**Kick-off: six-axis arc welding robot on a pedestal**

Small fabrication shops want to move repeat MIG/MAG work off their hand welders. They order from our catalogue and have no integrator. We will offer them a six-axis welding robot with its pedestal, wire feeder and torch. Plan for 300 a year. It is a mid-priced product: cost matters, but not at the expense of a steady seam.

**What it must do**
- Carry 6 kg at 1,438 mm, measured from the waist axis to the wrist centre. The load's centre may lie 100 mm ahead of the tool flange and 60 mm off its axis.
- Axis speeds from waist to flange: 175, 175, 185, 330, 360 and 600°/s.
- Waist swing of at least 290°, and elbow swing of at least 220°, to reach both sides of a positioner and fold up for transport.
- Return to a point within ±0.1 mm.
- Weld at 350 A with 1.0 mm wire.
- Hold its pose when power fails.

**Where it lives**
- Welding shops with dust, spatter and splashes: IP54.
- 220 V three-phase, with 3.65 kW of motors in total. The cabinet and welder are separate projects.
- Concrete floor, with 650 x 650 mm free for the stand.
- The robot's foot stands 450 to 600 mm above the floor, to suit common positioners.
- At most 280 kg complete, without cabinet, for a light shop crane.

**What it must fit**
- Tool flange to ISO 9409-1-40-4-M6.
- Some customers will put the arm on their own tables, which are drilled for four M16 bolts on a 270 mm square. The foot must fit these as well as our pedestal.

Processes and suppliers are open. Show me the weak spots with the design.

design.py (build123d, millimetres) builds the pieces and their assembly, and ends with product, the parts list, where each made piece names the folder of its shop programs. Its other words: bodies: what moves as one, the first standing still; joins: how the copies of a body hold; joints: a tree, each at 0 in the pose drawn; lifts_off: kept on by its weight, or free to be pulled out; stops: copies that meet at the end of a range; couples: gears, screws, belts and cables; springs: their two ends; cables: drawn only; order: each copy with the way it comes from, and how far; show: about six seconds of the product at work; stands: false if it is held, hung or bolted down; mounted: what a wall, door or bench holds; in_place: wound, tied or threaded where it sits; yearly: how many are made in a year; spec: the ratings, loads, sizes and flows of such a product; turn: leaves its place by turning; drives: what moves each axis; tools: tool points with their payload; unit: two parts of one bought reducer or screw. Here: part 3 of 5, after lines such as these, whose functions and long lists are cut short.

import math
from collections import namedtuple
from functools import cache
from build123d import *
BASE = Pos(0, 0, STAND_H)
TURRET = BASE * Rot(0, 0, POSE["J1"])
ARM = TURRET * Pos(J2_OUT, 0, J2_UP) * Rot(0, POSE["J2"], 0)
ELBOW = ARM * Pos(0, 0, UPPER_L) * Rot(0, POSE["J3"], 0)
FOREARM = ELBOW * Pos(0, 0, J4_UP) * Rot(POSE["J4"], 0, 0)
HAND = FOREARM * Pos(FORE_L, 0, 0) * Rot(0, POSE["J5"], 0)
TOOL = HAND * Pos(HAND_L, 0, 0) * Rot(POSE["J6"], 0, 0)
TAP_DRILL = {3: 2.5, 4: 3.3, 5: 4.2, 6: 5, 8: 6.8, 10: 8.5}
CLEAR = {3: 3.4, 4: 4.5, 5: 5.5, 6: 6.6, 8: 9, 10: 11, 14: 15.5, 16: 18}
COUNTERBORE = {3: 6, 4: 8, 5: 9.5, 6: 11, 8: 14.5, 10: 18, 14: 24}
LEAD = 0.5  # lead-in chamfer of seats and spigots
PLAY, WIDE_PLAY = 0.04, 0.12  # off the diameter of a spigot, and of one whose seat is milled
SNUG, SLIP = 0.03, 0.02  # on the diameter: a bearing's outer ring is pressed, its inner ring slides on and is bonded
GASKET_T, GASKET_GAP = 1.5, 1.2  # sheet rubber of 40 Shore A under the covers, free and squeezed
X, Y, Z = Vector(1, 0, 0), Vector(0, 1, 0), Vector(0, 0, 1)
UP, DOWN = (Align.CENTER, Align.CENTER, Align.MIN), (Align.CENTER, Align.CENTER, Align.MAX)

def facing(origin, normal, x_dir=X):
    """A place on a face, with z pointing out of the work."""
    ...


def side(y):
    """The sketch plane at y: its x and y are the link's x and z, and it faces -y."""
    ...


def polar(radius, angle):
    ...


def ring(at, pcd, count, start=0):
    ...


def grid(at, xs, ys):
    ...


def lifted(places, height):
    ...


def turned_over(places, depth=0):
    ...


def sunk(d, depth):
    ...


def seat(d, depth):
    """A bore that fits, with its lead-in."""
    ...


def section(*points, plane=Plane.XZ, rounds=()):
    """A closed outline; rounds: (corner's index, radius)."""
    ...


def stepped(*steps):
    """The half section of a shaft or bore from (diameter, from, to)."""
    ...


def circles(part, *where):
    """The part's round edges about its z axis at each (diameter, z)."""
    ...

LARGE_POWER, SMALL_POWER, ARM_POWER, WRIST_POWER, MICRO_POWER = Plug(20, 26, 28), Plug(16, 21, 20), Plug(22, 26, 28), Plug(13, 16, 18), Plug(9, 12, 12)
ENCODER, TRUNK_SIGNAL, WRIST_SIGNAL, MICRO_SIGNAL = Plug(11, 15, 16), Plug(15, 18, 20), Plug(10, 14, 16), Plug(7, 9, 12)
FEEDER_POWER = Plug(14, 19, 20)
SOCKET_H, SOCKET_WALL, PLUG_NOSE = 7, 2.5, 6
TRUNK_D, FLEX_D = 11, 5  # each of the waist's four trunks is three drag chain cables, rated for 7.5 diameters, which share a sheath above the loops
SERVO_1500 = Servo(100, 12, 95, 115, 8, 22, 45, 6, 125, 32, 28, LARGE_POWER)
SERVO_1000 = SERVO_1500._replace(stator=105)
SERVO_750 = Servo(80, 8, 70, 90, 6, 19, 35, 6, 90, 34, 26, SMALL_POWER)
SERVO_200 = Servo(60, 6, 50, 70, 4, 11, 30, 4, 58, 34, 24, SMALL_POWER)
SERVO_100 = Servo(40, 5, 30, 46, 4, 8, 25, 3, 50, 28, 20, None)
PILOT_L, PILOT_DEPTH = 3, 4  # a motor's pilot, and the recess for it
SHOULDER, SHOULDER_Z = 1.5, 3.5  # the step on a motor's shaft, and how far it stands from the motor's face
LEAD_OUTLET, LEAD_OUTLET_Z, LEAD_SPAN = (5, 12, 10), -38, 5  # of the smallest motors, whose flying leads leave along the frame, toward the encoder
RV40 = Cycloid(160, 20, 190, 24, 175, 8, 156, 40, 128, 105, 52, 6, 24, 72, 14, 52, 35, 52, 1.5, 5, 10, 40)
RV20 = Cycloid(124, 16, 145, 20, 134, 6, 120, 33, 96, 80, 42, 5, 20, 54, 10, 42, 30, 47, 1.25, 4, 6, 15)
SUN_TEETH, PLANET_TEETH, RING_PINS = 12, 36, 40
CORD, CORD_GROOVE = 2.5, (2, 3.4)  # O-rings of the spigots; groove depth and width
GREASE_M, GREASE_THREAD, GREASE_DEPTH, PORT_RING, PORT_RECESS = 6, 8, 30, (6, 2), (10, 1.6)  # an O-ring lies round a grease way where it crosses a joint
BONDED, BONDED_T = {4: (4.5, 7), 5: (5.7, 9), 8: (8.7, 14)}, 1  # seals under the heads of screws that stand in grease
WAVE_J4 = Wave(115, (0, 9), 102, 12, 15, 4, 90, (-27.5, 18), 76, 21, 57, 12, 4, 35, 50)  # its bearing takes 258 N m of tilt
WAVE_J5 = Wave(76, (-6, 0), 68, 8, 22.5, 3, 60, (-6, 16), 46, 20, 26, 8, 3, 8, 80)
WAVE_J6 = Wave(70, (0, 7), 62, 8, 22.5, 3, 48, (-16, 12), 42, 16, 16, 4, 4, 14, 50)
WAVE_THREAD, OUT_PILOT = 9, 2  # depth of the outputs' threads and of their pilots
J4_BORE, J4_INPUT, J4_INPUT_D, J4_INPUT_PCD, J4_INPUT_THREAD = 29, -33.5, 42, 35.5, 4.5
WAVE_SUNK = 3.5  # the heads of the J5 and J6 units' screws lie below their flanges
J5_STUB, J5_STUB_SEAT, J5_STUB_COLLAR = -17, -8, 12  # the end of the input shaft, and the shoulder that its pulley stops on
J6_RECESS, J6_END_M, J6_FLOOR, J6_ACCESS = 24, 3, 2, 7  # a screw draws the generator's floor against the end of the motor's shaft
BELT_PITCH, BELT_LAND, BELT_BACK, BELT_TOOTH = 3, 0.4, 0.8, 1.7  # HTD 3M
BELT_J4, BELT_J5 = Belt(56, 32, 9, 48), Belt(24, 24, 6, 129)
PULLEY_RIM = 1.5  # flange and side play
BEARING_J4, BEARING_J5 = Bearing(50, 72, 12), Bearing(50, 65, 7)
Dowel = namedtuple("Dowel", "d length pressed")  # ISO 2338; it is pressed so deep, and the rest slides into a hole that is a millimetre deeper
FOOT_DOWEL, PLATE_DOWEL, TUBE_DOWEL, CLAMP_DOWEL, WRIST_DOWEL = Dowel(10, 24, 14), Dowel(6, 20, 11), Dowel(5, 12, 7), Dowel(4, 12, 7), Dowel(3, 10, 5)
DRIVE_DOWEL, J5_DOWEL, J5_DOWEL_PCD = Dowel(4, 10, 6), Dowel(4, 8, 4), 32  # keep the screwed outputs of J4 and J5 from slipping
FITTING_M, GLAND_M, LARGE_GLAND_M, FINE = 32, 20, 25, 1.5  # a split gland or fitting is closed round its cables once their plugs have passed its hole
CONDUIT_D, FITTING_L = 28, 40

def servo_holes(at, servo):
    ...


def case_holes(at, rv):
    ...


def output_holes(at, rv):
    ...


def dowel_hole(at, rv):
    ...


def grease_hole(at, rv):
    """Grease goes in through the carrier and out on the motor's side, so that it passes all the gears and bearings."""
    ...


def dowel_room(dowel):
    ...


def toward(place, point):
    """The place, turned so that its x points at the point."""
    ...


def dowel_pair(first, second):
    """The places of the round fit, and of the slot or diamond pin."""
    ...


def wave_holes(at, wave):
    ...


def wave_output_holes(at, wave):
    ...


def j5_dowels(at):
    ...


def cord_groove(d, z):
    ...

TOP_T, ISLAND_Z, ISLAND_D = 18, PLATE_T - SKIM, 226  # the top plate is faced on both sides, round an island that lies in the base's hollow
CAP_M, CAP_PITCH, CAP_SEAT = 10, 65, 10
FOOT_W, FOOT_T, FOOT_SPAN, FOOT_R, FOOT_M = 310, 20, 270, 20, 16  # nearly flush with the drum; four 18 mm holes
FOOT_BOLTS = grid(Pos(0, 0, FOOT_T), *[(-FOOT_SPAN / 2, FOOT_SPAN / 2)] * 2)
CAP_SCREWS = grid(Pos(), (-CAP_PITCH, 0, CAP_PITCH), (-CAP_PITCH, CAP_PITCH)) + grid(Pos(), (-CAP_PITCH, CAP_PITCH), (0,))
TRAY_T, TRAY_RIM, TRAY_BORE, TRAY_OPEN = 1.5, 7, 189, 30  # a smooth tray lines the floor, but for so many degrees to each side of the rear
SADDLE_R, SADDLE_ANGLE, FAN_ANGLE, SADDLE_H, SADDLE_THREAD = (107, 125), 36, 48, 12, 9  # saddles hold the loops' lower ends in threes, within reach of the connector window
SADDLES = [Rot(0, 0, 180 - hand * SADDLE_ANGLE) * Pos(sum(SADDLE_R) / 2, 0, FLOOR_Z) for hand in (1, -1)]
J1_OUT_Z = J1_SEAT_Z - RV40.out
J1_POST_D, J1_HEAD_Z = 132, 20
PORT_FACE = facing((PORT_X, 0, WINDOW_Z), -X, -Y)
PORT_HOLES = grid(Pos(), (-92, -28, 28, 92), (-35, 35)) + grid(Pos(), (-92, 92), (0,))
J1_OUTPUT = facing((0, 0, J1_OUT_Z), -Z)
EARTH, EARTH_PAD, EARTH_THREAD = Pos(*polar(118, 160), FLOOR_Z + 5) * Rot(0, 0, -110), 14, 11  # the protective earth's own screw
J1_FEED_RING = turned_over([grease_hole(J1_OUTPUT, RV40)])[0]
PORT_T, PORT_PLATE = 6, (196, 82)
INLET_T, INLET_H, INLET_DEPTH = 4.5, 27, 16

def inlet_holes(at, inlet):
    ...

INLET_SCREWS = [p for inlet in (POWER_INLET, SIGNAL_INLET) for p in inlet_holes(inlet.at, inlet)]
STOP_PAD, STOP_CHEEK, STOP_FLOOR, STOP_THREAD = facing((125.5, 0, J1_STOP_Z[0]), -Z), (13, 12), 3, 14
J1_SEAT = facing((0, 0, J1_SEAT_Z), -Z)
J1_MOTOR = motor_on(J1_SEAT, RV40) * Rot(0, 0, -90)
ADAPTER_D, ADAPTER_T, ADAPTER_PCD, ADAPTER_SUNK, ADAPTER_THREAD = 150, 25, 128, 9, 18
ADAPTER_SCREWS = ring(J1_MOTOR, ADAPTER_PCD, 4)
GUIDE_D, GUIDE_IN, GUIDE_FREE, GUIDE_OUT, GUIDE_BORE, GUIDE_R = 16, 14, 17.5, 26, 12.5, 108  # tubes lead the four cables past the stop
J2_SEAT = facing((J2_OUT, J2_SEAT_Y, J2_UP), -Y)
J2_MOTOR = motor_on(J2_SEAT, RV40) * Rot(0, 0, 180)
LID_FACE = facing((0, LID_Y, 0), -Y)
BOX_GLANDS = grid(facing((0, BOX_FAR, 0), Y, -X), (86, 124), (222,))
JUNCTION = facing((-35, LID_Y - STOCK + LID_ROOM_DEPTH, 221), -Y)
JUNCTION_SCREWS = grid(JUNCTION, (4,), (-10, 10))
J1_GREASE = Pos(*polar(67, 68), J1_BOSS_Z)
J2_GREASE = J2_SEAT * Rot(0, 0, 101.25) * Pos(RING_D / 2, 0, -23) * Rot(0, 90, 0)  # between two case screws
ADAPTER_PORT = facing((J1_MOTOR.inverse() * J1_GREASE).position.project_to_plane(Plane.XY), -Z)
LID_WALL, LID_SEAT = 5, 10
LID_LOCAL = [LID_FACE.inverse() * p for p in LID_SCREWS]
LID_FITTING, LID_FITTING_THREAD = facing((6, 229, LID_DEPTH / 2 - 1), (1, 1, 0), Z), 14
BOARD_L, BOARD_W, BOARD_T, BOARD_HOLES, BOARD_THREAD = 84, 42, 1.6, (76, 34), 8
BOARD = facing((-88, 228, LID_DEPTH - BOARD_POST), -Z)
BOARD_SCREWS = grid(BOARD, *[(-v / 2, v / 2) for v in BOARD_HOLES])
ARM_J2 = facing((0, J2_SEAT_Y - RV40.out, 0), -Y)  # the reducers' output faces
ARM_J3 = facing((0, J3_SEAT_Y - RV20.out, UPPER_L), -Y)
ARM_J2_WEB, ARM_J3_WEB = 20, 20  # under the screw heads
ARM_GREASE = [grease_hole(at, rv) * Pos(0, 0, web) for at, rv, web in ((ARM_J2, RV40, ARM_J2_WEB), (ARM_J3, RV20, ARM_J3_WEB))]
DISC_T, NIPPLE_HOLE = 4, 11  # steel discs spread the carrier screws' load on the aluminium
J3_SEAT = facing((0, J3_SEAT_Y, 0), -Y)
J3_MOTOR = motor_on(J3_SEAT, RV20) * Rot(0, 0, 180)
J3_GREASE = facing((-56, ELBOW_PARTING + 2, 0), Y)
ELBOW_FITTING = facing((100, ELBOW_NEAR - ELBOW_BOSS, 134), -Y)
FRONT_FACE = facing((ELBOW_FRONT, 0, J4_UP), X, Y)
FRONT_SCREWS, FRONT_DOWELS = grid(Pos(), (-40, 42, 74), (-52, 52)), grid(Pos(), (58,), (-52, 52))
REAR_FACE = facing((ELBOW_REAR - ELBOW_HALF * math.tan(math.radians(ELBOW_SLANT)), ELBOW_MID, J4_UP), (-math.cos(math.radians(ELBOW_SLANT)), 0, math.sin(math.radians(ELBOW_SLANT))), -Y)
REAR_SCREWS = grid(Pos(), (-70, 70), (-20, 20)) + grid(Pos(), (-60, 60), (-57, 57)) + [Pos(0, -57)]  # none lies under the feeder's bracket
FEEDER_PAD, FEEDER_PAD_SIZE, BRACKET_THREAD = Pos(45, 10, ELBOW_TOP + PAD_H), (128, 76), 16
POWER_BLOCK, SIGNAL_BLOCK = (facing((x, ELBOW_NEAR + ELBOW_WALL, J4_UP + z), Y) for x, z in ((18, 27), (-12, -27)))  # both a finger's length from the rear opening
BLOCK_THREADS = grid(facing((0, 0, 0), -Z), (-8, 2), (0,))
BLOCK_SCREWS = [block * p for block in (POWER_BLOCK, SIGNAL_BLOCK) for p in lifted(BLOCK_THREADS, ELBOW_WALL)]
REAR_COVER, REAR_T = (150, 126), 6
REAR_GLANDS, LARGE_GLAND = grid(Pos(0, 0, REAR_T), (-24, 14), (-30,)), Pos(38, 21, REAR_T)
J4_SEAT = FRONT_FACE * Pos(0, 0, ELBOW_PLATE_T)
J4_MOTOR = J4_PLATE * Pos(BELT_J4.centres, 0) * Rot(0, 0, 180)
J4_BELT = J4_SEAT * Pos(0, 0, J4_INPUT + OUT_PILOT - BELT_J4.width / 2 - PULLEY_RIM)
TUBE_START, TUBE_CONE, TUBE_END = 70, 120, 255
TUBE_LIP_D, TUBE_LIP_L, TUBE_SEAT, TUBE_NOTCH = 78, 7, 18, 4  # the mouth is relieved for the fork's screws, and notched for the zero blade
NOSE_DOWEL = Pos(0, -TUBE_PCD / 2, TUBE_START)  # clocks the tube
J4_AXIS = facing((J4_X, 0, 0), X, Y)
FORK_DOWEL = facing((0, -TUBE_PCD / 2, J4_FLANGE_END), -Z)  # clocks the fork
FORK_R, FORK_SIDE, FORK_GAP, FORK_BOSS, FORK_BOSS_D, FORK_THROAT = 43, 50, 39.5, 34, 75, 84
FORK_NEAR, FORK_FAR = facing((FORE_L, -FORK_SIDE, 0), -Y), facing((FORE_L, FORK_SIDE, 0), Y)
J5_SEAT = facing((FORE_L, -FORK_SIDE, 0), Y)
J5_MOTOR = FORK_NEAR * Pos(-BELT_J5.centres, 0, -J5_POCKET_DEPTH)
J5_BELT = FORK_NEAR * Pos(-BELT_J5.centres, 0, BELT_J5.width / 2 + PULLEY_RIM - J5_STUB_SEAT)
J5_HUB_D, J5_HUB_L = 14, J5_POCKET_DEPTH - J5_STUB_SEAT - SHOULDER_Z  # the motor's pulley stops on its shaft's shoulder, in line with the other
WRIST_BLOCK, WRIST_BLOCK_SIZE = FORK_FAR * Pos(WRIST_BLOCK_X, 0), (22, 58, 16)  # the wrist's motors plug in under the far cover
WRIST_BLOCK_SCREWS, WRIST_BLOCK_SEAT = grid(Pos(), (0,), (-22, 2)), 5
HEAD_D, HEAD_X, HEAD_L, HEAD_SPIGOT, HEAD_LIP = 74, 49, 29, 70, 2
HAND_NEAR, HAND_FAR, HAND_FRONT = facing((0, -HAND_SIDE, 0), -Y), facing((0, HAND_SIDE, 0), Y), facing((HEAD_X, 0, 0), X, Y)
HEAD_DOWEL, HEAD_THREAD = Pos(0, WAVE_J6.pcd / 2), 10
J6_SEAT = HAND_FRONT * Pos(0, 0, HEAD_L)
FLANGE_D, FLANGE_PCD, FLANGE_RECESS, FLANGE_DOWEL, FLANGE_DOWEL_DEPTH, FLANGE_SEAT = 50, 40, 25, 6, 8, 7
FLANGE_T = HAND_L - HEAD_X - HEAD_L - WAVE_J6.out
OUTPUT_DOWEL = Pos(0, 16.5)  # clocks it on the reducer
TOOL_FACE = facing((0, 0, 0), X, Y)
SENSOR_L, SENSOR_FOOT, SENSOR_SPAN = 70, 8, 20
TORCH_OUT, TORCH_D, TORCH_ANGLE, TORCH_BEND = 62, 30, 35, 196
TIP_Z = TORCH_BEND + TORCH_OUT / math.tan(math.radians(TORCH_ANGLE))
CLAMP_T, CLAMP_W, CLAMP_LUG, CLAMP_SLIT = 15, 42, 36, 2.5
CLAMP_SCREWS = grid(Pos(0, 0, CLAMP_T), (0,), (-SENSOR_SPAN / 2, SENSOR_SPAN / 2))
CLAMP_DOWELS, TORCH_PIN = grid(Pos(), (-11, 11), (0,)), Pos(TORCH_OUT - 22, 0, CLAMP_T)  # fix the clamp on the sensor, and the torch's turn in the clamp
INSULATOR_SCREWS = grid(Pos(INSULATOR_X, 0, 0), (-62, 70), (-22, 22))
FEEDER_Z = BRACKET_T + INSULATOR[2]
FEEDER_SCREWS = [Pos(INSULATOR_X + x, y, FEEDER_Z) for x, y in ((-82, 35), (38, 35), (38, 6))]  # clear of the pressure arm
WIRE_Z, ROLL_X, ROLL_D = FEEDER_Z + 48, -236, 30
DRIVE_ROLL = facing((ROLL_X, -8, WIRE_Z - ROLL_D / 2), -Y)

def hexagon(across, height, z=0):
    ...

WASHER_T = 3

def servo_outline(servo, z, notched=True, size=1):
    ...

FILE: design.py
def servo_sockets(servo):
    """The tops of the power and brake socket and of the encoder socket."""
    power, encoder = -servo.stator - servo.brake / 2, -servo.stator - servo.brake - servo.encoder / 2
    return [facing((size * servo.frame / 2 + SOCKET_H, 0, z), X, Z) for size, z in ((1, power), (0.8, encoder))]


def keyed_nose(plug):
    with BuildPart() as nose:
        with BuildSketch():
            Circle(plug.nose / 2)
            with Locations((plug.nose / 2, 0)):
                Rectangle(2, plug.nose, mode=Mode.SUBTRACT)
        extrude(amount=-PLUG_NOSE)
    return nose.part


def socket(at, plug):
    with Locations(at):
        Cylinder(plug.nose / 2 + SOCKET_WALL, SOCKET_H + 1, align=DOWN)
    add(at * keyed_nose(plug), mode=Mode.SUBTRACT)


def make_plug(plug):
    with BuildPart() as body:
        revolve(section((0, 0), (plug.body / 2, 0), (plug.body / 2, 0.6 * plug.length), (0.3 * plug.body, plug.length), (0, plug.length)), Axis.Z)
        add(keyed_nose(plug))
    return body.part


@cache
def make_stator(servo):
    with BuildPart() as stator:
        extrude(servo_outline(servo, 0, False), -servo.flange)
        extrude(servo_outline(servo, 0), -servo.stator)
        Cylinder((servo.pilot - PLAY) / 2, PILOT_L, align=UP)
        with Locations(*servo_holes(Pos(), servo)):
            sunk(CLEAR[servo.m], servo.flange)
        with Locations((0, 0, -servo.flange - 4)):
            sunk(servo.frame / 2 + 1, servo.stator - servo.flange - 10)
        with Locations((0, 0, PILOT_L)):
            sunk(servo.shaft + 2 * SHOULDER + 0.6, PILOT_L + 0.4)
        Hole(servo.shaft / 2 + 0.1)
        if not servo.plug:
            with Locations(lead_outlet(servo)):
                Box(*LEAD_OUTLET, align=DOWN)
    return stator.part


def key_height(servo):
    return servo.shaft / 2 + 0.4 * servo.key


def keyway(servo, z0, z1):
    with Locations((0, 0, z0)):
        Cylinder(servo.shaft / 2, z1 - z0, align=UP, mode=Mode.SUBTRACT)
        Box(key_height(servo) + 0.2, servo.key, z1 - z0, align=(Align.MIN, Align.CENTER, Align.MIN), mode=Mode.SUBTRACT)


@cache
def make_rotor(servo, end_m=0):
    with BuildPart() as rotor:
        tail, drum = -servo.stator - servo.brake - 6, (-servo.stator + 7, -servo.flange - 5)
        revolve(section((0, tail), *stepped((servo.shaft, tail, drum[0]), (servo.frame / 2, *drum), (servo.shaft, drum[1], servo.shaft_l)), (0, servo.shaft_l)), Axis.Z)
        Cylinder(servo.shaft / 2 + SHOULDER, SHOULDER_Z, align=UP)
        with Locations((0, 0, 8)):
            Box(key_height(servo), servo.key, servo.shaft_l - 9, align=(Align.MIN, Align.CENTER, Align.MIN))
        if end_m:
            with Locations((0, 0, servo.shaft_l)):
                sunk(end_m, 16)
    return rotor.part


def lead_outlet(servo):
    return facing(((servo.frame + LEAD_OUTLET[0]) / 2, 0, LEAD_OUTLET_Z), -Z)


@cache
def make_brake(servo):
    with BuildPart() as brake:
        extrude(servo_outline(servo, -servo.stator), -servo.brake)
        with Locations((0, 0, -servo.stator)):
            sunk(servo.shaft + 0.2, servo.brake)
        if servo.plug:
            socket(servo_sockets(servo)[0], servo.plug)
    return brake.part


@cache
def make_encoder(servo):
    with BuildPart() as encoder:
        face = -servo.stator - servo.brake
        extrude(servo_outline(servo, face, size=0.8, notched=False) & servo_outline(servo, face), -servo.encoder)
        with Locations((0, 0, face)):
            sunk(servo.shaft + 1, 7)
        if servo.plug:
            socket(servo_sockets(servo)[1], ENCODER)
    return encoder.part


@cache
def make_rv_case(rv):
    with BuildPart() as case:
        outside = stepped((rv.spigot - PLAY, -rv.spigot_l, 0), (rv.flange, 0, rv.flange_t), (rv.neck, rv.flange_t, rv.neck_z))
        inside = stepped((rv.carrier + 8, -rv.spigot_l, 9 - rv.back), (rv.carrier + 0.4, 9 - rv.back, -2.2), (rv.carrier + 12.4, -2.2, rv.flange_t + 0.2), (rv.carrier + 0.4, rv.flange_t + 0.2, rv.neck_z))
        revolve(section(*outside, *inside[::-1]), Axis.Z)
        chamfer(circles(case.part, (rv.spigot - PLAY, -rv.spigot_l), (rv.flange, rv.flange_t), (rv.neck, rv.neck_z)), 1)
        cord_groove(rv.spigot, -rv.spigot_l / 2)
        with Locations(*case_holes(Pos(0, 0, rv.flange_t), rv)):
            sunk(CLEAR[rv.m], rv.flange_t)
    return case.part


DOWEL_L = 20
LARGE_DOWEL = Dowel(RV40.dowel, DOWEL_L, DOWEL_L // 2)

@cache
def make_rv_carrier(rv):
    with BuildPart() as carrier:
        back, shoulder = 10 - rv.back, rv.out - rv.pilot_l - 1
        steps = stepped((rv.carrier, back, -2), (rv.carrier + 12, -2, rv.flange_t), (rv.carrier, rv.flange_t, shoulder), (rv.pilot - PLAY, shoulder, rv.out))
        revolve(section((0, back), *steps, (0, rv.out)), Axis.Z)
        chamfer(circles(carrier.part, (rv.pilot - PLAY, rv.out)), LEAD)
        with Locations(*ring(Pos(0, 0, -rv.back), rv.module * (SUN_TEETH + PLANET_TEETH), 2)):  # the crankshafts' spur gears, to their roots
            Cylinder(rv.module * (PLANET_TEETH / 2 - 1.25), 8, align=UP)
            Cylinder(8, 10, align=UP)
        with Locations((0, 0, back)):
            Cylinder(10, 12, align=UP, mode=Mode.SUBTRACT)
        with Locations(*output_holes(Pos(0, 0, rv.out), rv)):
            sunk(rv.out_m, 24)
        with Locations(dowel_hole(Pos(0, 0, rv.out), rv)):
            sunk(rv.dowel, DOWEL_L / 2)
        with Locations(grease_hole(Pos(0, 0, rv.out), rv)):
            sunk(TAP_DRILL[GREASE_M], rv.out - back)
    return carrier.part


@cache
def make_input_gear(rv, servo):
    with BuildPart() as gear:
        root, tip = rv.module * (SUN_TEETH / 2 - 1.25), rv.module * (SUN_TEETH / 2 + 1)
        with Locations((0, 0, PILOT_DEPTH)):
            Cylinder(rv.hub / 2, rv.gap - 2 - PILOT_DEPTH, align=UP)
        chamfer(gear.edges().sort_by(Axis.Z)[-1], 1.5)
        with BuildSketch(Plane.XY.offset(rv.gap - 2)):
            Circle(root)
            with PolarLocations(root - 0.3, SUN_TEETH):
                Polygon((0, -0.8 * rv.module), (tip - root + 0.2, -0.3 * rv.module), (tip - root + 0.2, 0.3 * rv.module), (0, 0.8 * rv.module), align=None)
        extrude(amount=11)
        keyway(servo, 0, servo.shaft_l)
        Hole(CLEAR[rv.end_m] / 2)
    return gear.part


def make_o_ring(bore, cord=CORD):
    with BuildPart() as o_ring:
        Torus((bore + cord) / 2, cord / 2)
    return o_ring.part


def spigot_ring(d):
    return make_o_ring(d - 2 * CORD_GROOVE[0])


def make_bonded_seal(m):
    with BuildPart() as seal:  # with its lip pressed flat
        Cylinder(BONDED[m][1] / 2, BONDED_T, align=UP)
        Hole(BONDED[m][0] / 2)
    return seal.part


def make_lip_seal(bore, outer, width):
    r, h = bore / 2, (outer - bore) / 2
    case = [(0.93, 0), (1, 0.1), (1, 0.9), (0.93, 1), (0.76, 1), (0.72, 0.28)]
    lip = [(0.3, 0.28), (0.3, 0.95), (0.23, 0.95), (0, 0.72), (0.2, 0.28), (0.22, 0)]
    with BuildPart() as seal:
        revolve(section(*[(r + a * h, b * width) for a, b in case], *[(r + a * width, b * width) for a, b in lip]), Axis.Z)
    return seal.part


def make_outer_ring(bearing):
    bore, outer, width = bearing
    race, land = bore / 2 + (outer - bore) / 6, outer / 2 - (outer - bore) / 6
    with BuildPart() as outer_ring:  # with its balls and seals
        revolve(section((outer / 2, 0), (outer / 2, width), (land, width), (land, width - 0.6), (race + 0.05, width - 0.6), (race + 0.05, 0.6), (land, 0.6), (land, 0)), Axis.Z)
        chamfer(circles(outer_ring.part, (outer, 0), (outer, width)), 0.3)
    return outer_ring.part


def make_inner_ring(bearing):
    bore, outer, width = bearing
    with BuildPart() as inner_ring:
        Cylinder(bore / 2 + (outer - bore) / 6, width, align=UP)
        Hole(bore / 2)
        chamfer(circles(inner_ring.part, (bore, 0), (bore, width)), 0.3)
    return inner_ring.part


def make_wave_case(wave):
    with BuildPart() as case:
        with Locations((0, 0, wave.body_z[0])):
            Cylinder((wave.body - PLAY) / 2, wave.body_z[1] - wave.body_z[0], align=UP)
        chamfer(case.edges().filter_by(GeomType.CIRCLE), LEAD)
        with Locations((0, 0, wave.flange_z[1])):
            Cylinder(wave.flange / 2, wave.flange_z[1] - wave.flange_z[0], align=DOWN)
        with Locations(*wave_holes(Pos(0, 0, wave.flange_z[1]), wave)):
            sunk(CLEAR[wave.m], wave.flange_z[1] - wave.flange_z[0])
            if wave is WAVE_J6:
                sunk(COUNTERBORE[3], WAVE_SUNK)
        if wave is WAVE_J5:
            with Locations(*turned_over(wave_holes(Pos(0, 0, wave.flange_z[0]), wave))):
                sunk(COUNTERBORE[3], WAVE_SUNK)
        with Locations((0, 0, wave.body_z[1])):
            sunk(wave.out_d + 0.4, wave.body_z[1] - wave.body_z[0] - 3)
        Hole(wave.shaft / 2 + 0.2)
    return case.part


def wave_threads(wave):
    return wave_output_holes(Pos(0, 0, wave.out - OUT_PILOT * (wave is WAVE_J6)), wave)


def make_wave_output(wave):
    """The flexible cup with the inner ring of the output bearing."""
    with BuildPart() as output:
        r, lip, floor = (wave.out_d - PLAY) / 2, wave.body_z[0] + 3.3, wave.out - 12
        revolve(section((0, floor), (r - 1.5, floor), (r - 1.5, lip), (r, lip), (r, wave.out - LEAD), (r - LEAD, wave.out), (0, wave.out)), Axis.Z)
        with Locations(*wave_threads(wave)):
            sunk(wave.out_m, WAVE_THREAD)
        if wave is WAVE_J4:
            Hole(wave.shaft / 2 + 0.2)
        if wave is WAVE_J5:
            with Locations(*j5_dowels(Pos(0, 0, wave.out))):
                dowel_room(J5_DOWEL)
        if wave is WAVE_J6:
            with Locations((0, 0, wave.out)):
                seat(J6_RECESS, OUT_PILOT)
                sunk(J6_ACCESS, wave.out - floor)
            with Locations(Pos(0, 0, wave.out) * OUTPUT_DOWEL):
                dowel_room(WRIST_DOWEL)
    return output.part


J6_SHAFT_END = SERVO_100.shaft_l - HEAD_L
J4_INPUT_SCREWS = ring(facing((0, 0, J4_INPUT), -Z), J4_INPUT_PCD, 6)


def make_wave_generator(wave):
    with BuildPart() as generator:
        with Locations((0, 0, wave.body_z[0] + 4)):
            Cylinder(wave.out_d / 2 - 1.8, 8, align=UP)
        if wave is WAVE_J4:  # hollow, with a collar for the pulley
            with Locations((0, 0, J4_INPUT)):
                Cylinder(wave.shaft / 2, wave.out - 4 - J4_INPUT, align=UP)
                Cylinder((J4_INPUT_D - PLAY) / 2, wave.body_z[0] - 0.4 - J4_INPUT, align=UP)
            with Locations(*J4_INPUT_SCREWS):
                sunk(3, J4_INPUT_THREAD)
            Hole(J4_BORE / 2)
        if wave is WAVE_J5:  # a keyed stub for the pulley
            with Locations((0, 0, J5_STUB)):
                Cylinder(wave.shaft / 2, -J5_STUB, align=UP)
                Box(key_height(SERVO_100), SERVO_100.key, J5_STUB_SEAT - J5_STUB, align=(Align.MIN, Align.CENTER, Align.MIN))
            with Locations((0, 0, J5_STUB_SEAT)):
                Cylinder(J5_STUB_COLLAR / 2, wave.body_z[0] - 0.4 - J5_STUB_SEAT, align=UP)
        if wave is WAVE_J6:  # a hub for the motor's shaft
            with Locations((0, 0, -22)):
                Cylinder(wave.shaft / 2, 22 + J6_SHAFT_END + J6_FLOOR, align=UP)
            keyway(SERVO_100, -22, J6_SHAFT_END)
            Hole(CLEAR[J6_END_M] / 2)
    return generator.part


def pitch_radius(teeth):
    return teeth * BELT_PITCH / (2 * math.pi)


def pulley_screw(belt, servo):
    """The set screw's top, square to the key, and its length."""
    length = 8 if belt is BELT_J4 else 5
    return facing((0, servo.shaft / 2 + length, 0), Y), length


def make_pulley(belt, servo=None, hub=0):
    """z = 0 is the belt's middle; without a servo, it is screwed to the J4 reducer's hollow shaft."""
    teeth = belt.motor if servo else belt.driven
    r, half = pitch_radius(teeth) - BELT_LAND, belt.width / 2 + PULLEY_RIM
    with BuildPart() as pulley:
        with BuildSketch():
            Circle(r)
            with PolarLocations(r - 0.3, teeth):
                Circle(1, mode=Mode.SUBTRACT)
        extrude(amount=half - 1, both=True)
        with Locations((0, 0, half - 0.5), (0, 0, 0.5 - half)):
            Cylinder(r + 2, 1)
        if hub:
            with Locations((0, 0, -half)):
                Cylinder(J5_HUB_D / 2, hub, align=DOWN)
        if servo:
            keyway(servo, -half - hub, half)
            with Locations(pulley_screw(belt, servo)[0] * Pos(0, 0, 6)):
                sunk(servo.key, pulley_screw(belt, servo)[1] + 7)
        else:
            with Locations((0, 0, half)):
                sunk(J4_INPUT_D, OUT_PILOT)
                sunk(J4_BORE, 2 * half)
            with Locations(*ring(Pos(0, 0, half), J4_INPUT_PCD, 6)):
                sunk(CLEAR[3], 2 * half)
    return pulley.part


def make_belt(belt):
    """From the driven pulley along x to the motor's."""
    large, small = pitch_radius(belt.driven), pitch_radius(belt.motor)
    leaves = math.degrees(math.acos((large - small) / belt.centres))
    ends = (Vector(), large), (Vector(belt.centres, 0), small)

    def on_pulley(k, angle, offset):
        return ends[k][0] + Vector(polar(ends[k][1] + offset, angle))

    def outline(offset):
        with BuildSketch() as loop:
            with BuildLine():
                a, b, c, d = on_pulley(0, leaves, offset), on_pulley(0, -leaves, offset), on_pulley(1, -leaves, offset), on_pulley(1, leaves, offset)
                ThreePointArc(a, on_pulley(0, 180, offset), b)
                Line(b, c)
                ThreePointArc(c, on_pulley(1, 0, offset), d)
                Line(d, a)
            make_face()
        return loop.sketch

    root = -BELT_LAND - 0.3
    first = [on_pulley(0, 360 * k / belt.driven, root) for k in range(belt.driven // 2 + 1) if 360 * k / belt.driven > leaves - 2]
    second = [on_pulley(1, 360 * k / belt.motor, root) for k in range(belt.motor // 2) if 360 * k / belt.motor < leaves + 4]
    run = second[-1] - first[0]
    count = round(run.length / BELT_PITCH)
    half = [*first, *second, *[first[0] + run * k / count for k in range(1, count)]]
    with BuildPart() as band:
        with BuildSketch():
            add(outline(BELT_BACK))
            add(outline(-BELT_LAND), mode=Mode.SUBTRACT)
            with Locations(*half, *[(p.X, -p.Y) for p in half if p.Y > 1]):
                Circle(BELT_TOOTH / 2)
        extrude(amount=belt.width / 2, both=True)
    return band.part


FITTING_THREAD, FITTING_BORE, FITTING_BEND, FITTING_SPLIT = 9, 26, 45, 0.2
ARM_SIGNAL_D = 8
FITTING_GRIPS = ((TRUNK_D, -4.5), (ARM_SIGNAL_D, 6))  # an insert in the thread grips each cable, so far off the middle
ANGLED_MOUTH = Pos(0, 0, 22) * Rot(0, FITTING_BEND, 0) * Pos(0, 0, FITTING_L - 6)


def make_conduit_fitting(angled=False):
    """Two shells on a film hinge, which snap shut round the cables and the conduit."""
    with BuildPart() as fitting:
        Cylinder(FITTING_M / 2, FITTING_THREAD, align=DOWN)
        Cylinder(18, 2, align=UP)
        hexagon(36, 7, 2)
        mouth = ANGLED_MOUTH if angled else Pos(0, 0, FITTING_L)
        Cylinder(16, 22, align=UP)
        if angled:
            with Locations((0, 0, 22)):
                Sphere(17)
        with Locations(mouth):
            Cylinder(16, FITTING_L - 6, align=DOWN)
            Cylinder(18.5, 22, align=DOWN)
            sunk(FITTING_BORE, FITTING_L - 4)
        with Locations((0, 0, 24)):
            sunk(FITTING_BORE, 24)
        for d, offset in FITTING_GRIPS:
            with Locations((0, offset)):
                sunk(d, FITTING_THREAD)
        with Locations((-FITTING_M / 2 - 4, 0, 0)):
            Box(4 * FITTING_L, FITTING_SPLIT, 4 * FITTING_L, align=(Align.MIN, Align.CENTER, Align.CENTER), mode=Mode.SUBTRACT)
    return fitting.part


GLAND_L, GLAND_SHANK = 27, 8


def make_gland(m, across, bore):
    with BuildPart() as gland:
        steps = stepped((m, -GLAND_SHANK, 0), (m - 1, 0, 7), (across, 7, GLAND_L - 5))
        revolve(section((0, -GLAND_SHANK), *steps, (across / 2 - 4, GLAND_L), (0, GLAND_L)), Axis.Z)
        hexagon(across, 5)
        Hole(bore / 2)
    return gland.part


def make_grommet():
    with BuildPart() as grommet:
        outside = [(GUIDE_D / 2 - 1, -8), (GUIDE_D / 2 + 0.2, -6), (GUIDE_D / 2 + 0.2, 0), *stepped((GUIDE_D + 4, 0, 2))]
        revolve(section((TRUNK_D / 2, -8), *outside, (TRUNK_D / 2, 2)), Axis.Z)
    return grommet.part


LUG_T, LUG_L, LUG_BARREL, LOCK_WASHER_T = 0.8, 21.5, 4.9, 0.7


def make_lock_washer():
    with BuildPart() as washer:  # DIN 6797 A, with its teeth pressed flat
        with BuildSketch():
            Circle(5.5)
            Circle(3.2, mode=Mode.SUBTRACT)
            with PolarLocations(5.5, 8):
                Rectangle(2.2, 1.4, mode=Mode.SUBTRACT)
        extrude(amount=LOCK_WASHER_T)
    return washer.part


def make_earth_lug():
    with BuildPart() as lug:
        with BuildSketch():
            Circle(6)
            Rectangle(12, 3.4, align=(Align.MIN, Align.CENTER))
            Circle(3.2, mode=Mode.SUBTRACT)
        extrude(amount=LUG_T)
        with BuildSketch(Plane.YZ.offset(LUG_L)):
            with Locations((0, 2)):
                Circle(LUG_BARREL / 2)
        extrude(amount=-10.5)
    return lug.part


NIPPLE_THREAD, NIPPLE_BODY, NIPPLE_HEAD = 5.5, 3, 6.5  # DIN 71412 A


def make_grease_nipple(m):
    with BuildPart() as nipple:
        Cylinder(m / 2, NIPPLE_THREAD, align=DOWN)
        chamfer(nipple.edges().group_by(Axis.Z)[0], 0.6)
        with BuildSketch():
            RegularPolygon((m + 1) / 2, 6, major_radius=False, rotation=30)
        extrude(amount=NIPPLE_BODY)
        head = [(0, 0), (3, 0), (2.45, 1.4), (2.45, 2.8), (NIPPLE_HEAD / 2, 3.8), (NIPPLE_HEAD / 2, 4.9), (1.6, 7.5), (0, 7.5)]
        revolve(section(*[(r, NIPPLE_BODY + z) for r, z in head]), Axis.Z)
        with Locations((0, 0, NIPPLE_BODY + 7.5)):
            Cylinder(1, 1, mode=Mode.SUBTRACT)
            with Locations((0, 0, -0.9)):
                Sphere(0.9)  # the ball that closes it
        with Locations((0, 0, NIPPLE_BODY)):
            sunk(2.5, NIPPLE_THREAD + NIPPLE_BODY)
    return nipple.part


def make_inlet(inlet):
    half_l, half_w = (v / 2 - 3.5 for v in inlet.cut)
    with BuildPart() as housing:
        with BuildSketch():
            RectangleRounded(*inlet.flange, 4)
        extrude(amount=INLET_T)
        with BuildSketch(Plane.XY.offset(-INLET_DEPTH)):
            RectangleRounded(inlet.cut[0] - 1, inlet.cut[1] - 1, 4)
        extrude(amount=INLET_DEPTH + INLET_H)
        with BuildSketch(Plane.XY.offset(INLET_H)):  # keyed by one cut corner
            Polygon((-half_l, -half_w), (half_l, -half_w), (half_l, half_w - 6), (half_l - 6, half_w), (-half_l, half_w), align=None)
        extrude(amount=-12, mode=Mode.SUBTRACT)
        with Locations(*inlet_holes(Pos(0, 0, INLET_T), inlet)):
            sunk(CLEAR[4], INLET_T)
    return housing.part


# Potted distribution blocks: what comes in is plugged, what goes out is a moulded-on lead with a plug at its far end
JUNCTION_SIZE, JUNCTION_SEAT, ELBOW_BLOCK_SIZE, BLOCK_THREAD = (26, 32, 26), 6, (24, 28, 58), 10


def block_socket(size, way, y, z):
    return facing((way * size[0] / 2, y, z), X * way, Z)


JUNCTION_SOCKET = block_socket(JUNCTION_SIZE, -1, 5, 13)
TRUNK_SOCKET = block_socket(ELBOW_BLOCK_SIZE, 1, 0, 24)  # toward the conduit
WRIST_POWER_SOCKET, WRIST_SIGNAL_SOCKET = (block_socket(ELBOW_BLOCK_SIZE, -1, 0, z) for z in (43, 24))  # toward the rear cover, with a finger's room on each side
MICRO_SOCKETS = [block_socket(WRIST_BLOCK_SIZE, way, y, 8) for way, y in ((-1, 22), (-1, 10), (1, -21), (1, -9))]  # power and encoder of J5, then of J6


def make_junction_block():
    with BuildPart() as block:
        Box(*JUNCTION_SIZE, align=UP)
        add(JUNCTION_SOCKET * keyed_nose(TRUNK_SIGNAL), mode=Mode.SUBTRACT)
        with Locations(*lifted([JUNCTION.inverse() * p for p in JUNCTION_SCREWS], JUNCTION_SIZE[2])):
            sunk(COUNTERBORE[4], JUNCTION_SIZE[2] - JUNCTION_SEAT)
            sunk(CLEAR[4], JUNCTION_SIZE[2])
    return block.part


def make_elbow_block(trunk_plug, wrist_plug, wrist_socket):
    with BuildPart() as block:
        Box(*ELBOW_BLOCK_SIZE, align=UP)
        chamfer(block.edges().filter_by(Axis.X).group_by(Axis.Z)[0], 4)
        add([TRUNK_SOCKET * keyed_nose(trunk_plug), wrist_socket * keyed_nose(wrist_plug)], mode=Mode.SUBTRACT)
        with Locations(*BLOCK_THREADS):
            sunk(4, BLOCK_THREAD)
    return block.part


def make_wrist_block():
    with BuildPart() as block:
        Box(*WRIST_BLOCK_SIZE, align=UP)
        add([at * keyed_nose(plug) for at, plug in zip(MICRO_SOCKETS, 2 * (MICRO_POWER, MICRO_SIGNAL))], mode=Mode.SUBTRACT)
        with Locations(*lifted(WRIST_BLOCK_SCREWS, WRIST_BLOCK_SIZE[2])):
            sunk(COUNTERBORE[3], WRIST_BLOCK_SIZE[2] - WRIST_BLOCK_SEAT)
            sunk(CLEAR[3], WRIST_BLOCK_SIZE[2])
    return block.part


def make_collision_sensor():
    with BuildPart() as sensor:
        steps = stepped((FLANGE_RECESS - PLAY, -4, 0), (FLANGE_D + 2, 0, SENSOR_FOOT), (40, SENSOR_FOOT, 20), (44, 20, 58), (36, 58, SENSOR_L))
        revolve(section((0, -4), *steps, (0, SENSOR_L)), Axis.Z)
        with Locations(*ring(Pos(0, 0, SENSOR_L), FLANGE_PCD, 4, 45)):
            sunk(COUNTERBORE[6], SENSOR_L - SENSOR_FOOT)
            sunk(CLEAR[6], SENSOR_L)
        with Locations(facing((FLANGE_PCD / 2, 0, 0), -Z)):
            sunk(FLANGE_DOWEL + 0.02, 7)
        with Locations(*lifted(CLAMP_SCREWS, SENSOR_L - CLAMP_T)):
            sunk(5, 12)
        with Locations(*lifted(CLAMP_DOWELS, SENSOR_L)):
            dowel_room(CLAMP_DOWEL)
    return sensor.part


TORCH_BACK, TORCH_FRONT, NECK_D, NECK_R, NOZZLE, STICK_OUT = 22, 128, 16, 70, (22, 62), 14
NOZZLE_END = Pos(0, 0, TIP_Z) * Rot(0, -TORCH_ANGLE, 0) * Pos(0, 0, -STICK_OUT)


def make_torch_body():
    with BuildPart() as body:  # insulated from the clamp by its shell
        with Locations((TORCH_OUT, 0, TORCH_BACK)):
            Cylinder(TORCH_D / 2, TORCH_FRONT - TORCH_BACK, align=UP)
        chamfer(body.edges().filter_by(GeomType.CIRCLE), 2)
        with BuildSketch(Plane((TORCH_OUT, 0, SENSOR_L + CLAMP_T))):  # its collar lies on the clamp, and straddles the pin
            Circle(TORCH_D / 2 + 3)
            Rectangle(TORCH_OUT - TORCH_PIN.position.X + 4, 12, align=(Align.MAX, Align.CENTER))
            with Locations((TORCH_PIN.position.X - TORCH_OUT - 3, 0)):
                SlotCenterToCenter(7, CLAMP_DOWEL.d + SLIP, mode=Mode.SUBTRACT)
        extrude(amount=CLAMP_DOWEL.length - CLAMP_DOWEL.pressed)
    return body.part


def make_torch_neck():
    with BuildPart() as neck:
        with BuildLine() as path:
            FilletPolyline((TORCH_OUT, 0, TORCH_FRONT), (TORCH_OUT, 0, TORCH_BEND), (NOZZLE_END * Pos(0, 0, -NOZZLE[1])).position, radius=NECK_R)
        with BuildSketch(Plane((TORCH_OUT, 0, TORCH_FRONT))):
            Circle(NECK_D / 2)
            Circle(3, mode=Mode.SUBTRACT)
        sweep(path=path.line)
    return neck.part


def make_nozzle():
    r, length = NOZZLE[0] / 2, NOZZLE[1]
    with BuildPart() as nozzle:  # with the diffuser and contact tip
        revolve(section((0.6, -length), (r, -length), (r, -18), (r - 2.5, 0), (r - 4, 0), (r - 2, -18), (r - 2, -40), (4, -40), (3, -2), (0.6, -2)), Axis.Z)
    return nozzle.part


FEEDER_BACK, FEEDER_FRONT, FEEDER_TOP, FEEDER_FOOT, WIRE_Y = -286, -193, FEEDER_Z + 94, 6, -17
FEEDER_NEAR, FEEDER_FAR, POST_W, INLET_L, SOCKET_L = -28, 22, 24, 26, 57
FEEDER_INLET, FEEDER_OUTLET = facing((FEEDER_BACK, WIRE_Y, WIRE_Z), -X, Y), facing((FEEDER_FRONT + POST_W, WIRE_Y, WIRE_Z), X, Y)
BARRIER_T, BUSH_D, BUSH_COLLAR, FEED_MOTOR_D = 3, 8, (11, 2), 76  # a plate, two bushes and the roll's hub insulate the motor from the live stand
FEEDER_MOTOR = facing((-232, FEEDER_FAR + BARRIER_T, WIRE_Z), Y)
FEED_MOTOR_L = 54
FEEDER_SOCKET = Pos(0, 0, FEED_MOTOR_L + SOCKET_H)  # takes the motor's own cable from the welder
FEEDER_MOTOR_SCREWS = grid(DRIVE_ROLL, (-18, 18), (23,))
FEEDER_MOTOR_THREADS = [FEEDER_MOTOR.inverse() * p for p in lifted(FEEDER_MOTOR_SCREWS, DRIVE_ROLL.position.Y - FEEDER_MOTOR.position.Y)]
FEED_SHAFT, FEED_SHAFT_END, ROLL_END, ROLL_HUB, STUD_L = SERVO_100._replace(shaft=10), 14, 18, 20, 10
# The pressure arm's spring gives 100 N, and so 310 N at the roll; the knob sets it, and the arm lifts to take the wire.
LEVER_PIVOT, LEVER_PIN, LEVER_T, LEVER_END, LEVER_LIFT = facing((-274, FEEDER_NEAR, FEEDER_TOP - 12), -Y), 10, 10, -146, 7
LEVER_TOP = LEVER_PIVOT.position.Z + LEVER_T / 2
LEVER_SWING = round(math.degrees(math.asin(LEVER_LIFT / (LEVER_END - LEVER_PIVOT.position.X))), 1)
PRESSURE_D = 22
PRESSURE_ROLL = facing((ROLL_X, FEEDER_NEAR - 0.2, WIRE_Z + PRESSURE_D / 2), Y)
SPRING, SPRING_D, SPRING_WIRE, SPRING_FREE, SPRING_L = Pos(-156, WIRE_Y, LEVER_TOP), 13, 1.8, 34, 26
KNOB, KNOB_D, KNOB_THREAD, KNOB_M, SHELF_Z = SPRING * Pos(0, 0, SPRING_L), 28, 8, 6, WIRE_Z + 24
SOCKET_BLOCK, SOCKET_NOSE, SOCKET_STUD, GAS_WAY, BARB_L = (-16, 11, 24, 34), 26, 14, 3, 14  # the block's two sides, height and length
WELD_STUD, GAS_PORT = (facing((SOCKET_BLOCK[0], y, z), -X, Z) for y, z in ((0, 10), (-6, 27)))  # take the welding lead's lug and the gas hose
GAS_MOUTH = Pos(0, GAS_PORT.position.Y, SOCKET_L)
PALM_T, BARREL = 3, Pos(0, -20, 25)


def make_feeder_frame():
    middle, length, floor = (FEEDER_BACK + FEEDER_FRONT) / 2, FEEDER_FRONT - FEEDER_BACK, FEEDER_Z + FEEDER_FOOT
    with BuildPart() as frame:
        with Locations((FEEDER_BACK, 0, FEEDER_Z)):
            Box(136, 84, FEEDER_FOOT, align=(Align.MIN, Align.CENTER, Align.MIN))
        with BuildSketch(side(FEEDER_FAR)):
            with Locations((middle, (floor + FEEDER_TOP) / 2 - 2)):
                RectangleRounded(length, FEEDER_TOP - floor + 4, 6)
        extrude(amount=FEEDER_FAR - FEEDER_NEAR)
        with BuildSketch(side(FEEDER_NEAR)):  # the rolls' window
            with Locations((ROLL_X, WIRE_Z - 6)):
                RectangleRounded(50, 64, 9)
        extrude(amount=FEEDER_NEAR - DRIVE_ROLL.position.Y, mode=Mode.SUBTRACT)
        with Locations(LEVER_PIVOT):  # the pressure arm's pin
            Cylinder(LEVER_PIN / 2 - 0.03, LEVER_T + 0.4, align=UP)
        with Locations(LEVER_PIVOT * Pos(0, 0, LEVER_T + 0.4)):
            Cylinder(LEVER_PIN / 2 + 2, 2, align=UP)
        with Locations((FEEDER_FRONT, WIRE_Y, floor)):  # post of the torch socket
            Box(POST_W, 22, SHELF_Z - floor, align=(Align.MIN, Align.CENTER, Align.MIN))
        with Locations((FEEDER_FRONT, WIRE_Y, SHELF_Z)):
            Box(LEVER_END - FEEDER_FRONT, 22, 8, align=(Align.MIN, Align.CENTER, Align.MAX))
        with Locations(KNOB * Pos(0, 0, KNOB_THREAD)):
            Cylinder(KNOB_M / 2, KNOB.position.Z + KNOB_THREAD - SHELF_Z, align=DOWN)
        with Locations(DRIVE_ROLL):
            sunk(22, FEEDER_FAR - FEEDER_NEAR)
        with Locations(*FEEDER_MOTOR_SCREWS):
            sunk(BUSH_D + 0.1, FEEDER_FAR - FEEDER_NEAR)
        with Locations(FEEDER_INLET, FEEDER_OUTLET):
            sunk(10, STUD_L + 2)
            sunk(2, length)
        with Locations(*lifted(FEEDER_SCREWS, FEEDER_FOOT)):
            sunk(CLEAR[6], FEEDER_FOOT)
    return frame.part


def make_feeder_motor():
    with BuildPart() as motor:  # disc motor with its gear and encoder
        revolve(section((0, 0), *stepped((FEED_MOTOR_D, 0, 34), (42, 34, FEED_MOTOR_L)), (0, FEED_MOTOR_L), rounds=((2, 5), (4, 3))), Axis.Z)
        socket(FEEDER_SOCKET, FEEDER_POWER)
        with Locations(FEEDER_MOTOR.inverse() * DRIVE_ROLL):
            sunk(14.1, 44.2)
        with Locations(*FEEDER_MOTOR_THREADS):
            sunk(5, 12)
    return motor.part


def make_feeder_shaft():
    with BuildPart() as shaft:
        revolve(section((0, -44), *stepped((14, -44, 2), (FEED_SHAFT.shaft, 2, FEED_SHAFT_END)), (0, FEED_SHAFT_END)), Axis.Z)
        with Locations((0, 0, 3)):
            Box(key_height(FEED_SHAFT), FEED_SHAFT.key, 10, align=(Align.MIN, Align.CENTER, Align.MIN))
        with Locations((0, 0, FEED_SHAFT_END)):
            sunk(5, 12)
    return shaft.part


def make_motor_barrier():
    with BuildPart() as barrier:
        Cylinder(FEED_MOTOR_D / 2, BARRIER_T, align=DOWN)
        with Locations(FEEDER_MOTOR.inverse() * DRIVE_ROLL):
            sunk(15, 44)
        with Locations(*turned_over(FEEDER_MOTOR_THREADS)):
            sunk(BUSH_D + 0.1, BARRIER_T)
    return barrier.part


def make_insulating_bush():
    length = FEEDER_FAR - DRIVE_ROLL.position.Y + BARRIER_T - 1
    with BuildPart() as bush:
        revolve(section((2.65, -length), *stepped((BUSH_D, -length, 0), (BUSH_COLLAR[0], 0, BUSH_COLLAR[1])), (2.65, BUSH_COLLAR[1])), Axis.Z)
    return bush.part


@cache
def make_roll_hub():
    with BuildPart() as hub:
        revolve(section((0, 2), *stepped((ROLL_HUB + 4, 2, 4), (ROLL_HUB, 4, 14), (ROLL_HUB + 4, 14, 16), (14, 16, ROLL_END)), (0, ROLL_END)), Axis.Z)
        with Locations((0, 0, 4)):  # keys the ring
            Box(4, ROLL_HUB + 3, 10, align=UP)
        keyway(FEED_SHAFT, 0, FEED_SHAFT_END + 0.5)
        Hole(CLEAR[5] / 2)
    return hub.part


def make_feeder_roll():
    with BuildPart() as roll:
        revolve(section((ROLL_HUB / 2, 4), *stepped((ROLL_D, 4, 8)), (ROLL_D / 2 - 1, 9), *stepped((ROLL_D, 10, 14)), (ROLL_HUB / 2, 14)), Axis.Z)
        add(make_roll_hub(), mode=Mode.SUBTRACT)
    return roll.part


def make_pressure_arm():
    pivot, roll = LEVER_PIVOT.position, PRESSURE_ROLL.position
    with BuildPart() as arm:
        with BuildSketch(side(roll.Y)):
            with Locations((pivot.X, pivot.Z)):
                Circle(LEVER_PIN)
                Rectangle(LEVER_END - pivot.X, LEVER_T, align=(Align.MIN, Align.CENTER))
            with Locations((roll.X, (roll.Z + pivot.Z) / 2)):
                SlotCenterToCenter(pivot.Z - roll.Z, 16, rotation=90)
        extrude(amount=LEVER_T)
        with Locations(*grid(facing((roll.X, roll.Y - LEVER_T, pivot.Z), -Y), (0, 30), (0,))):  # rivets
            Cylinder(4.5, 2, align=UP)
        with Locations((LEVER_END, roll.Y, pivot.Z)):  # the spring's seat, and the grip behind it
            Box(LEVER_END - FEEDER_FRONT - 2, 21, LEVER_T, align=(Align.MAX, Align.MIN, Align.CENTER))
        with Locations((FEEDER_FRONT + POST_W / 2, WIRE_Y, LEVER_TOP)):
            Cylinder(6, 8, align=UP)
        with Locations((FEEDER_FRONT + POST_W / 2, WIRE_Y, LEVER_TOP + 8)):
            Cylinder(9, 25, align=UP)
        fillet(arm.faces().sort_by(Axis.Z)[-1].edges(), 4)
        with Locations(*turned_over([LEVER_PIVOT])):
            sunk(LEVER_PIN, 2 * LEVER_T)
        with Locations(PRESSURE_ROLL):
            sunk(8, LEVER_T)
        with Locations(SPRING):
            sunk(KNOB_M + 2, LEVER_T)
    return arm.part


def make_pressure_roll():
    with BuildPart() as roll:
        revolve(section((0, -LEVER_T), *stepped((8, -LEVER_T, 0), (12, 0, 5), (PRESSURE_D, 5, 17), (10, 17, 19)), (0, 19)), Axis.Z)
    return roll.part


def make_pressure_spring():
    with BuildPart() as spring:
        Cylinder(SPRING_D / 2, SPRING_L, align=UP)
        Hole(SPRING_D / 2 - SPRING_WIRE)
    return spring.part


def make_pressure_knob():
    skirt = LEVER_LIFT - SPRING_L
    with BuildPart() as knob:
        revolve(section(*stepped((SPRING_D + 3, skirt, 0), (KNOB_M, 0, KNOB_THREAD)), (KNOB_D / 2, KNOB_THREAD), (KNOB_D / 2, skirt), rounds=((4, 4),)), Axis.Z)
    return knob.part


def make_feeder_inlet():
    with BuildPart() as inlet:
        revolve(section((1, -STUD_L), *stepped((10, -STUD_L, 0), (13, 0, 10), (18, 10, INLET_L)), (1, INLET_L)), Axis.Z)
    return inlet.part


def make_torch_socket():
    near, far, height, length = SOCKET_BLOCK
    with BuildPart() as outlet:
        Cylinder(5, STUD_L, align=DOWN)
        with Locations((near, 0, 0)):
            Box(far - near, height, length, align=(Align.MIN, Align.CENTER, Align.MIN))
        with Locations((0, 0, length)):
            Cylinder(SOCKET_NOSE / 2, SOCKET_L - length, align=UP)
        with Locations(GAS_PORT):
            Cylinder(4, BARB_L, align=UP)
        with Locations(GAS_PORT * Pos(0, 0, BARB_L)):
            sunk(GAS_WAY, BARB_L - near + 2)
        with Locations(GAS_MOUTH):
            sunk(GAS_WAY, SOCKET_L - GAS_PORT.position.Z + 2)
        with Locations((0, 0, SOCKET_L)):
            sunk(2, SOCKET_L + STUD_L)
        with Locations(WELD_STUD):
            sunk(8, SOCKET_STUD)
    return outlet.part


def make_socket_nut():
    with BuildPart() as nut:
        revolve(section(*stepped((SOCKET_NOSE, SOCKET_BLOCK[3], SOCKET_L)), (15, SOCKET_L), (17, SOCKET_L - 8), (17, SOCKET_BLOCK[3])), Axis.Z)
    return nut.part


def make_welding_lug():
    with BuildPart() as lug:
        with BuildSketch():
            with Locations((0, BARREL.position.Y / 2)):
                SlotCenterToCenter(-BARREL.position.Y, 17, rotation=90)
            Circle(4.2, mode=Mode.SUBTRACT)
        extrude(amount=PALM_T)
        with Locations(BARREL):
            Cylinder(7, BARREL.position.Z, align=DOWN)
    return lug.part


VALVE_EAR = 3
VALVE = Pos(INSULATOR_SCREWS[0].position.X, 0, 0)
GAS_IN, GAS_OUT = facing((-20, -14, -16), -Y), facing((-32, 0, -16), -X, Y)


def make_gas_valve():
    with BuildPart() as valve:
        Box(16, 58, VALVE_EAR, align=DOWN)
        with Locations((-12, 0, 0)):
            Box(40, 28, 28, align=DOWN)
        with Locations(GAS_IN, GAS_OUT):
            Cylinder(4, BARB_L, align=UP)
        with Locations(*lifted((GAS_IN, GAS_OUT), BARB_L)):
            sunk(3, 2 * BARB_L + 1)
        with Locations(*[VALVE.inverse() * p for p in INSULATOR_SCREWS[:2]]):
            sunk(CLEAR[6], VALVE_EAR)
    return valve.part


# ---------------------------------------------------------------- where things sit
def on(frame, places):
    return [frame * p for p in places]


CAP_FACE = BASE * Pos(0, 0, -TOP_T)
J1_AT, J2_AT, J3_AT = TURRET * J1_SEAT, TURRET * J2_SEAT, ELBOW * J3_SEAT
J1_OUT, J2_OUT_FACE, J3_OUT_FACE = BASE * J1_OUTPUT, ARM * ARM_J2, ARM * ARM_J3
M1, M2, M3, M4 = TURRET * J1_MOTOR, TURRET * J2_MOTOR, ELBOW * J3_MOTOR, ELBOW * J4_MOTOR
M5, M6 = FOREARM * J5_MOTOR * Rot(0, 0, 180), HAND * HAND_FRONT
J4_AT, J4_OUT, J5_AT, J6_AT = ELBOW * J4_SEAT, FOREARM * J4_AXIS, FOREARM * J5_SEAT, HAND * J6_SEAT
J5_OUT = HAND * facing((0, -FORK_SIDE, 0), Y)
FACE = TOOL * TOOL_FACE
FLANGE_AT, CLAMP_AT = FACE * Pos(0, 0, -FLANGE_T), FACE * Pos(0, 0, SENSOR_L)

FRONT, PAD, NEAR, FAR = ELBOW * FRONT_FACE, ELBOW * FEEDER_PAD, FOREARM * FORK_NEAR, FOREARM * FORK_FAR
PORT, LID_AT, REAR, BELT_COVER, LEAD_COVER = lifted((BASE * PORT_FACE, TURRET * LID_FACE, ELBOW * REAR_FACE, NEAR, FAR), GASKET_GAP)
BOARD_AT = LID_AT * BOARD
ADAPTER_SEALS = on(TURRET, lifted(ADAPTER_SCREWS, ADAPTER_T - ADAPTER_SUNK))
GEAR_SEALS = [m * Pos(0, 0, rv.gap + 9) for m, rv in ((M1, RV40), (M2, RV40), (M3, RV20))]
B4, B5 = ELBOW * J4_BELT, FOREARM * J5_BELT
P4_MOTOR, P5_MOTOR, P5_WRIST = B4 * Pos(BELT_J4.centres, 0) * Rot(0, 0, 180), B5 * Rot(0, 0, 180), B5 * Pos(BELT_J5.centres, 0)
J4_BEARING, J5_BEARING = J4_AT * Pos(0, 0, TUBE_END - TUBE_SEAT), FAR * Pos(0, 0, -BEARING_J5.width)
LID_MOUTH, ELBOW_MOUTH = LID_AT * LID_FITTING * Rot(0, 0, 35), ELBOW * ELBOW_FITTING * Rot(0, 0, 195)
SPLIT_GLANDS, OUTLET = on(TURRET, BOX_GLANDS) + on(REAR, (*REAR_GLANDS, LARGE_GLAND)), PAD * FEEDER_OUTLET
NIPPLES = [TURRET * J1_GREASE, TURRET * J2_GREASE, ELBOW * J3_GREASE, *on(ARM, ARM_GREASE)]  # the first three are taken out while grease is fed in on the output side
GREASE_RINGS = lifted([M1 * ADAPTER_PORT, BASE * J1_FEED_RING, *turned_over([grease_hole(J2_OUT_FACE, RV40), grease_hole(J3_OUT_FACE, RV20)])], -PORT_RECESS[1] / 2)
LARGE_DOWELS = [toward(dowel_hole(at, RV40), at.position) for at in (J1_OUT, J2_OUT_FACE)]
FRONT_ROUND, FRONT_DIAMOND = dowel_pair(*on(FRONT, FRONT_DOWELS))
CLAMP_ROUND, CLAMP_DIAMOND = dowel_pair(*on(CLAMP_AT, turned_over(CLAMP_DOWELS)))
TUBE_DOWELS, CLAMP_PINS = [J4_AT * NOSE_DOWEL, J4_OUT * FORK_DOWEL], [CLAMP_ROUND, CLAMP_AT * TORCH_PIN]
HEAD_PIN, OUTPUT_PIN = turned_over([M6 * HEAD_DOWEL, FLANGE_AT * OUTPUT_DOWEL])
MOTORS = (("J1", "turret", M1, SERVO_1000), ("J2", "turret", M2, SERVO_1500), ("J3", "elbow", M3, SERVO_750), ("J4", "elbow", M4, SERVO_200))
POWER_SOCKETS, ENCODER_SOCKETS = ([(body, at * servo_sockets(servo)[k], f"{joint} {part}") for joint, body, at, servo in MOTORS] for k, part in enumerate(("brake", "encoder")))
WRIST_SOCKETS = [("forearm", FOREARM * WRIST_BLOCK * at, "Wrist terminal block") for at in MICRO_SOCKETS]
# Latched plugs: kind, rating, grams, and for each copy its body, its place and the piece that has its socket
PLUGS = {
    "Large power plug": (LARGE_POWER, "4 poles 250 V 30 A and 2 for the brake", 40, POWER_SOCKETS[:2]),
    "Small power plug": (SMALL_POWER, "4 poles 250 V 20 A and 2 for the brake", 20, POWER_SOCKETS[2:]),
    "Encoder plug": (ENCODER, "6 poles, screened", 8, ENCODER_SOCKETS),
    "Arm power plug": (ARM_POWER, "4 poles 250 V 20 A and 14 of 7 A", 40, [("elbow", ELBOW * POWER_BLOCK * TRUNK_SOCKET, "Elbow power block")]),
    "Trunk signal plug": (TRUNK_SIGNAL, "26 poles, screened", 18, [("turret", TURRET * JUNCTION * JUNCTION_SOCKET, "Junction block"), ("elbow", ELBOW * SIGNAL_BLOCK * TRUNK_SOCKET, "Elbow signal block")]),
    "Wrist power plug": (WRIST_POWER, "10 poles 250 V 5 A", 10, [("elbow", ELBOW * POWER_BLOCK * WRIST_POWER_SOCKET, "Elbow power block")]),
    "Wrist signal plug": (WRIST_SIGNAL, "8 poles, screened", 8, [("elbow", ELBOW * SIGNAL_BLOCK * WRIST_SIGNAL_SOCKET, "Elbow signal block")]),
    "Micro power plug": (MICRO_POWER, "6 poles 250 V 4 A", 3, WRIST_SOCKETS[::2]),
    "Micro encoder plug": (MICRO_SIGNAL, "6 poles", 2, WRIST_SOCKETS[1::2]),
    "Feeder plug": (FEEDER_POWER, "2 poles 60 V 13 A and 4 screened for the encoder", 16, [("elbow", PAD * FEEDER_MOTOR * FEEDER_SOCKET, "Feeder motor")]),
}


def plugs(name):
    plug = make_plug(PLUGS[name][0])
    return [place * plug for _, place, _ in PLUGS[name][3]]


def from_behind(motor, servo):
    return turned_over(servo_holes(motor, servo), servo.flange)


# ISO 4762 cap screws of class 12.9, all set with a sealing thread locker: thread, length, body, and where their heads bear
SCREWS = {
    "Top plate screw": (CAP_M, 30, "base", on(CAP_FACE, lifted(CAP_SCREWS, CAP_SEAT))),
    "Foot bolt": (FOOT_M, 60, "base", on(BASE, lifted(FOOT_BOLTS, WASHER_T))),
    "Connector plate screw": (4, 16, "base", on(PORT, lifted(PORT_HOLES, PORT_T))),
    "Saddle screw": (5, 20, "base", on(BASE, lifted(SADDLES, TRAY_T + SADDLE_H))),
    "Earth screw": (6, 10, "base", [BASE * EARTH * Pos(0, 0, LUG_T + LOCK_WASHER_T)]),
    "Inlet screw": (4, 10, "base", on(PORT, lifted(INLET_SCREWS, INLET_T))),
    "J1 carrier screw": (RV40.out_m, 50, "base", lifted(output_holes(J1_OUT, RV40), J1_OUT_Z - J1_HEAD_Z)),
    "J1 case screw": (RV40.m, 40, "turret", lifted(case_holes(J1_AT, RV40), RV40.flange_t)),
    "Stop pad screw": (5, 16, "turret", [TURRET * STOP_PAD * Pos(0, 0, STOP_FLOOR + 1)]),
    "Adapter screw": (8, 30, "turret", lifted(ADAPTER_SEALS, BONDED_T)),
    "J1 motor screw": (8, 25, "turret", from_behind(M1, SERVO_1000)),
    "J1 gear screw": (RV40.end_m, 30, "J1 rotor", lifted(GEAR_SEALS[:1], BONDED_T)),
    "J2 case screw": (RV40.m, 40, "turret", lifted(case_holes(J2_AT, RV40), RV40.flange_t)),
    "J2 motor screw": (8, 25, "turret", from_behind(M2, SERVO_1500)),
    "J2 gear screw": (RV40.end_m, 30, "J2 rotor", lifted(GEAR_SEALS[1:2], BONDED_T)),
    "Junction screw": (4, 12, "turret", on(TURRET, lifted(JUNCTION_SCREWS, JUNCTION_SEAT))),
    "Board screw": (3, 8, "turret", on(LID_AT, lifted(BOARD_SCREWS, BOARD_T))),
    "Lid screw": (5, 20, "turret", on(LID_AT, lifted(LID_LOCAL, LID_SEAT))),
    "J2 carrier screw": (RV40.out_m, 45, "upper arm", lifted(output_holes(J2_OUT_FACE, RV40), ARM_J2_WEB + DISC_T)),
    "J3 carrier screw": (RV20.out_m, 40, "upper arm", lifted(output_holes(J3_OUT_FACE, RV20), ARM_J3_WEB + DISC_T)),
    "J3 case screw": (RV20.m, 35, "elbow", lifted(case_holes(J3_AT, RV20), RV20.flange_t)),
    "J3 motor screw": (6, 20, "elbow", from_behind(M3, SERVO_750)),
    "J3 gear screw": (RV20.end_m, 25, "J3 rotor", lifted(GEAR_SEALS[2:], BONDED_T)),
    "Block screw": (4, 16, "elbow", on(ELBOW, BLOCK_SCREWS)),
    "Front plate screw": (6, 25, "elbow", on(J4_AT, FRONT_SCREWS)),
    "Rear cover screw": (4, 14, "elbow", on(REAR, lifted(REAR_SCREWS, REAR_T))),
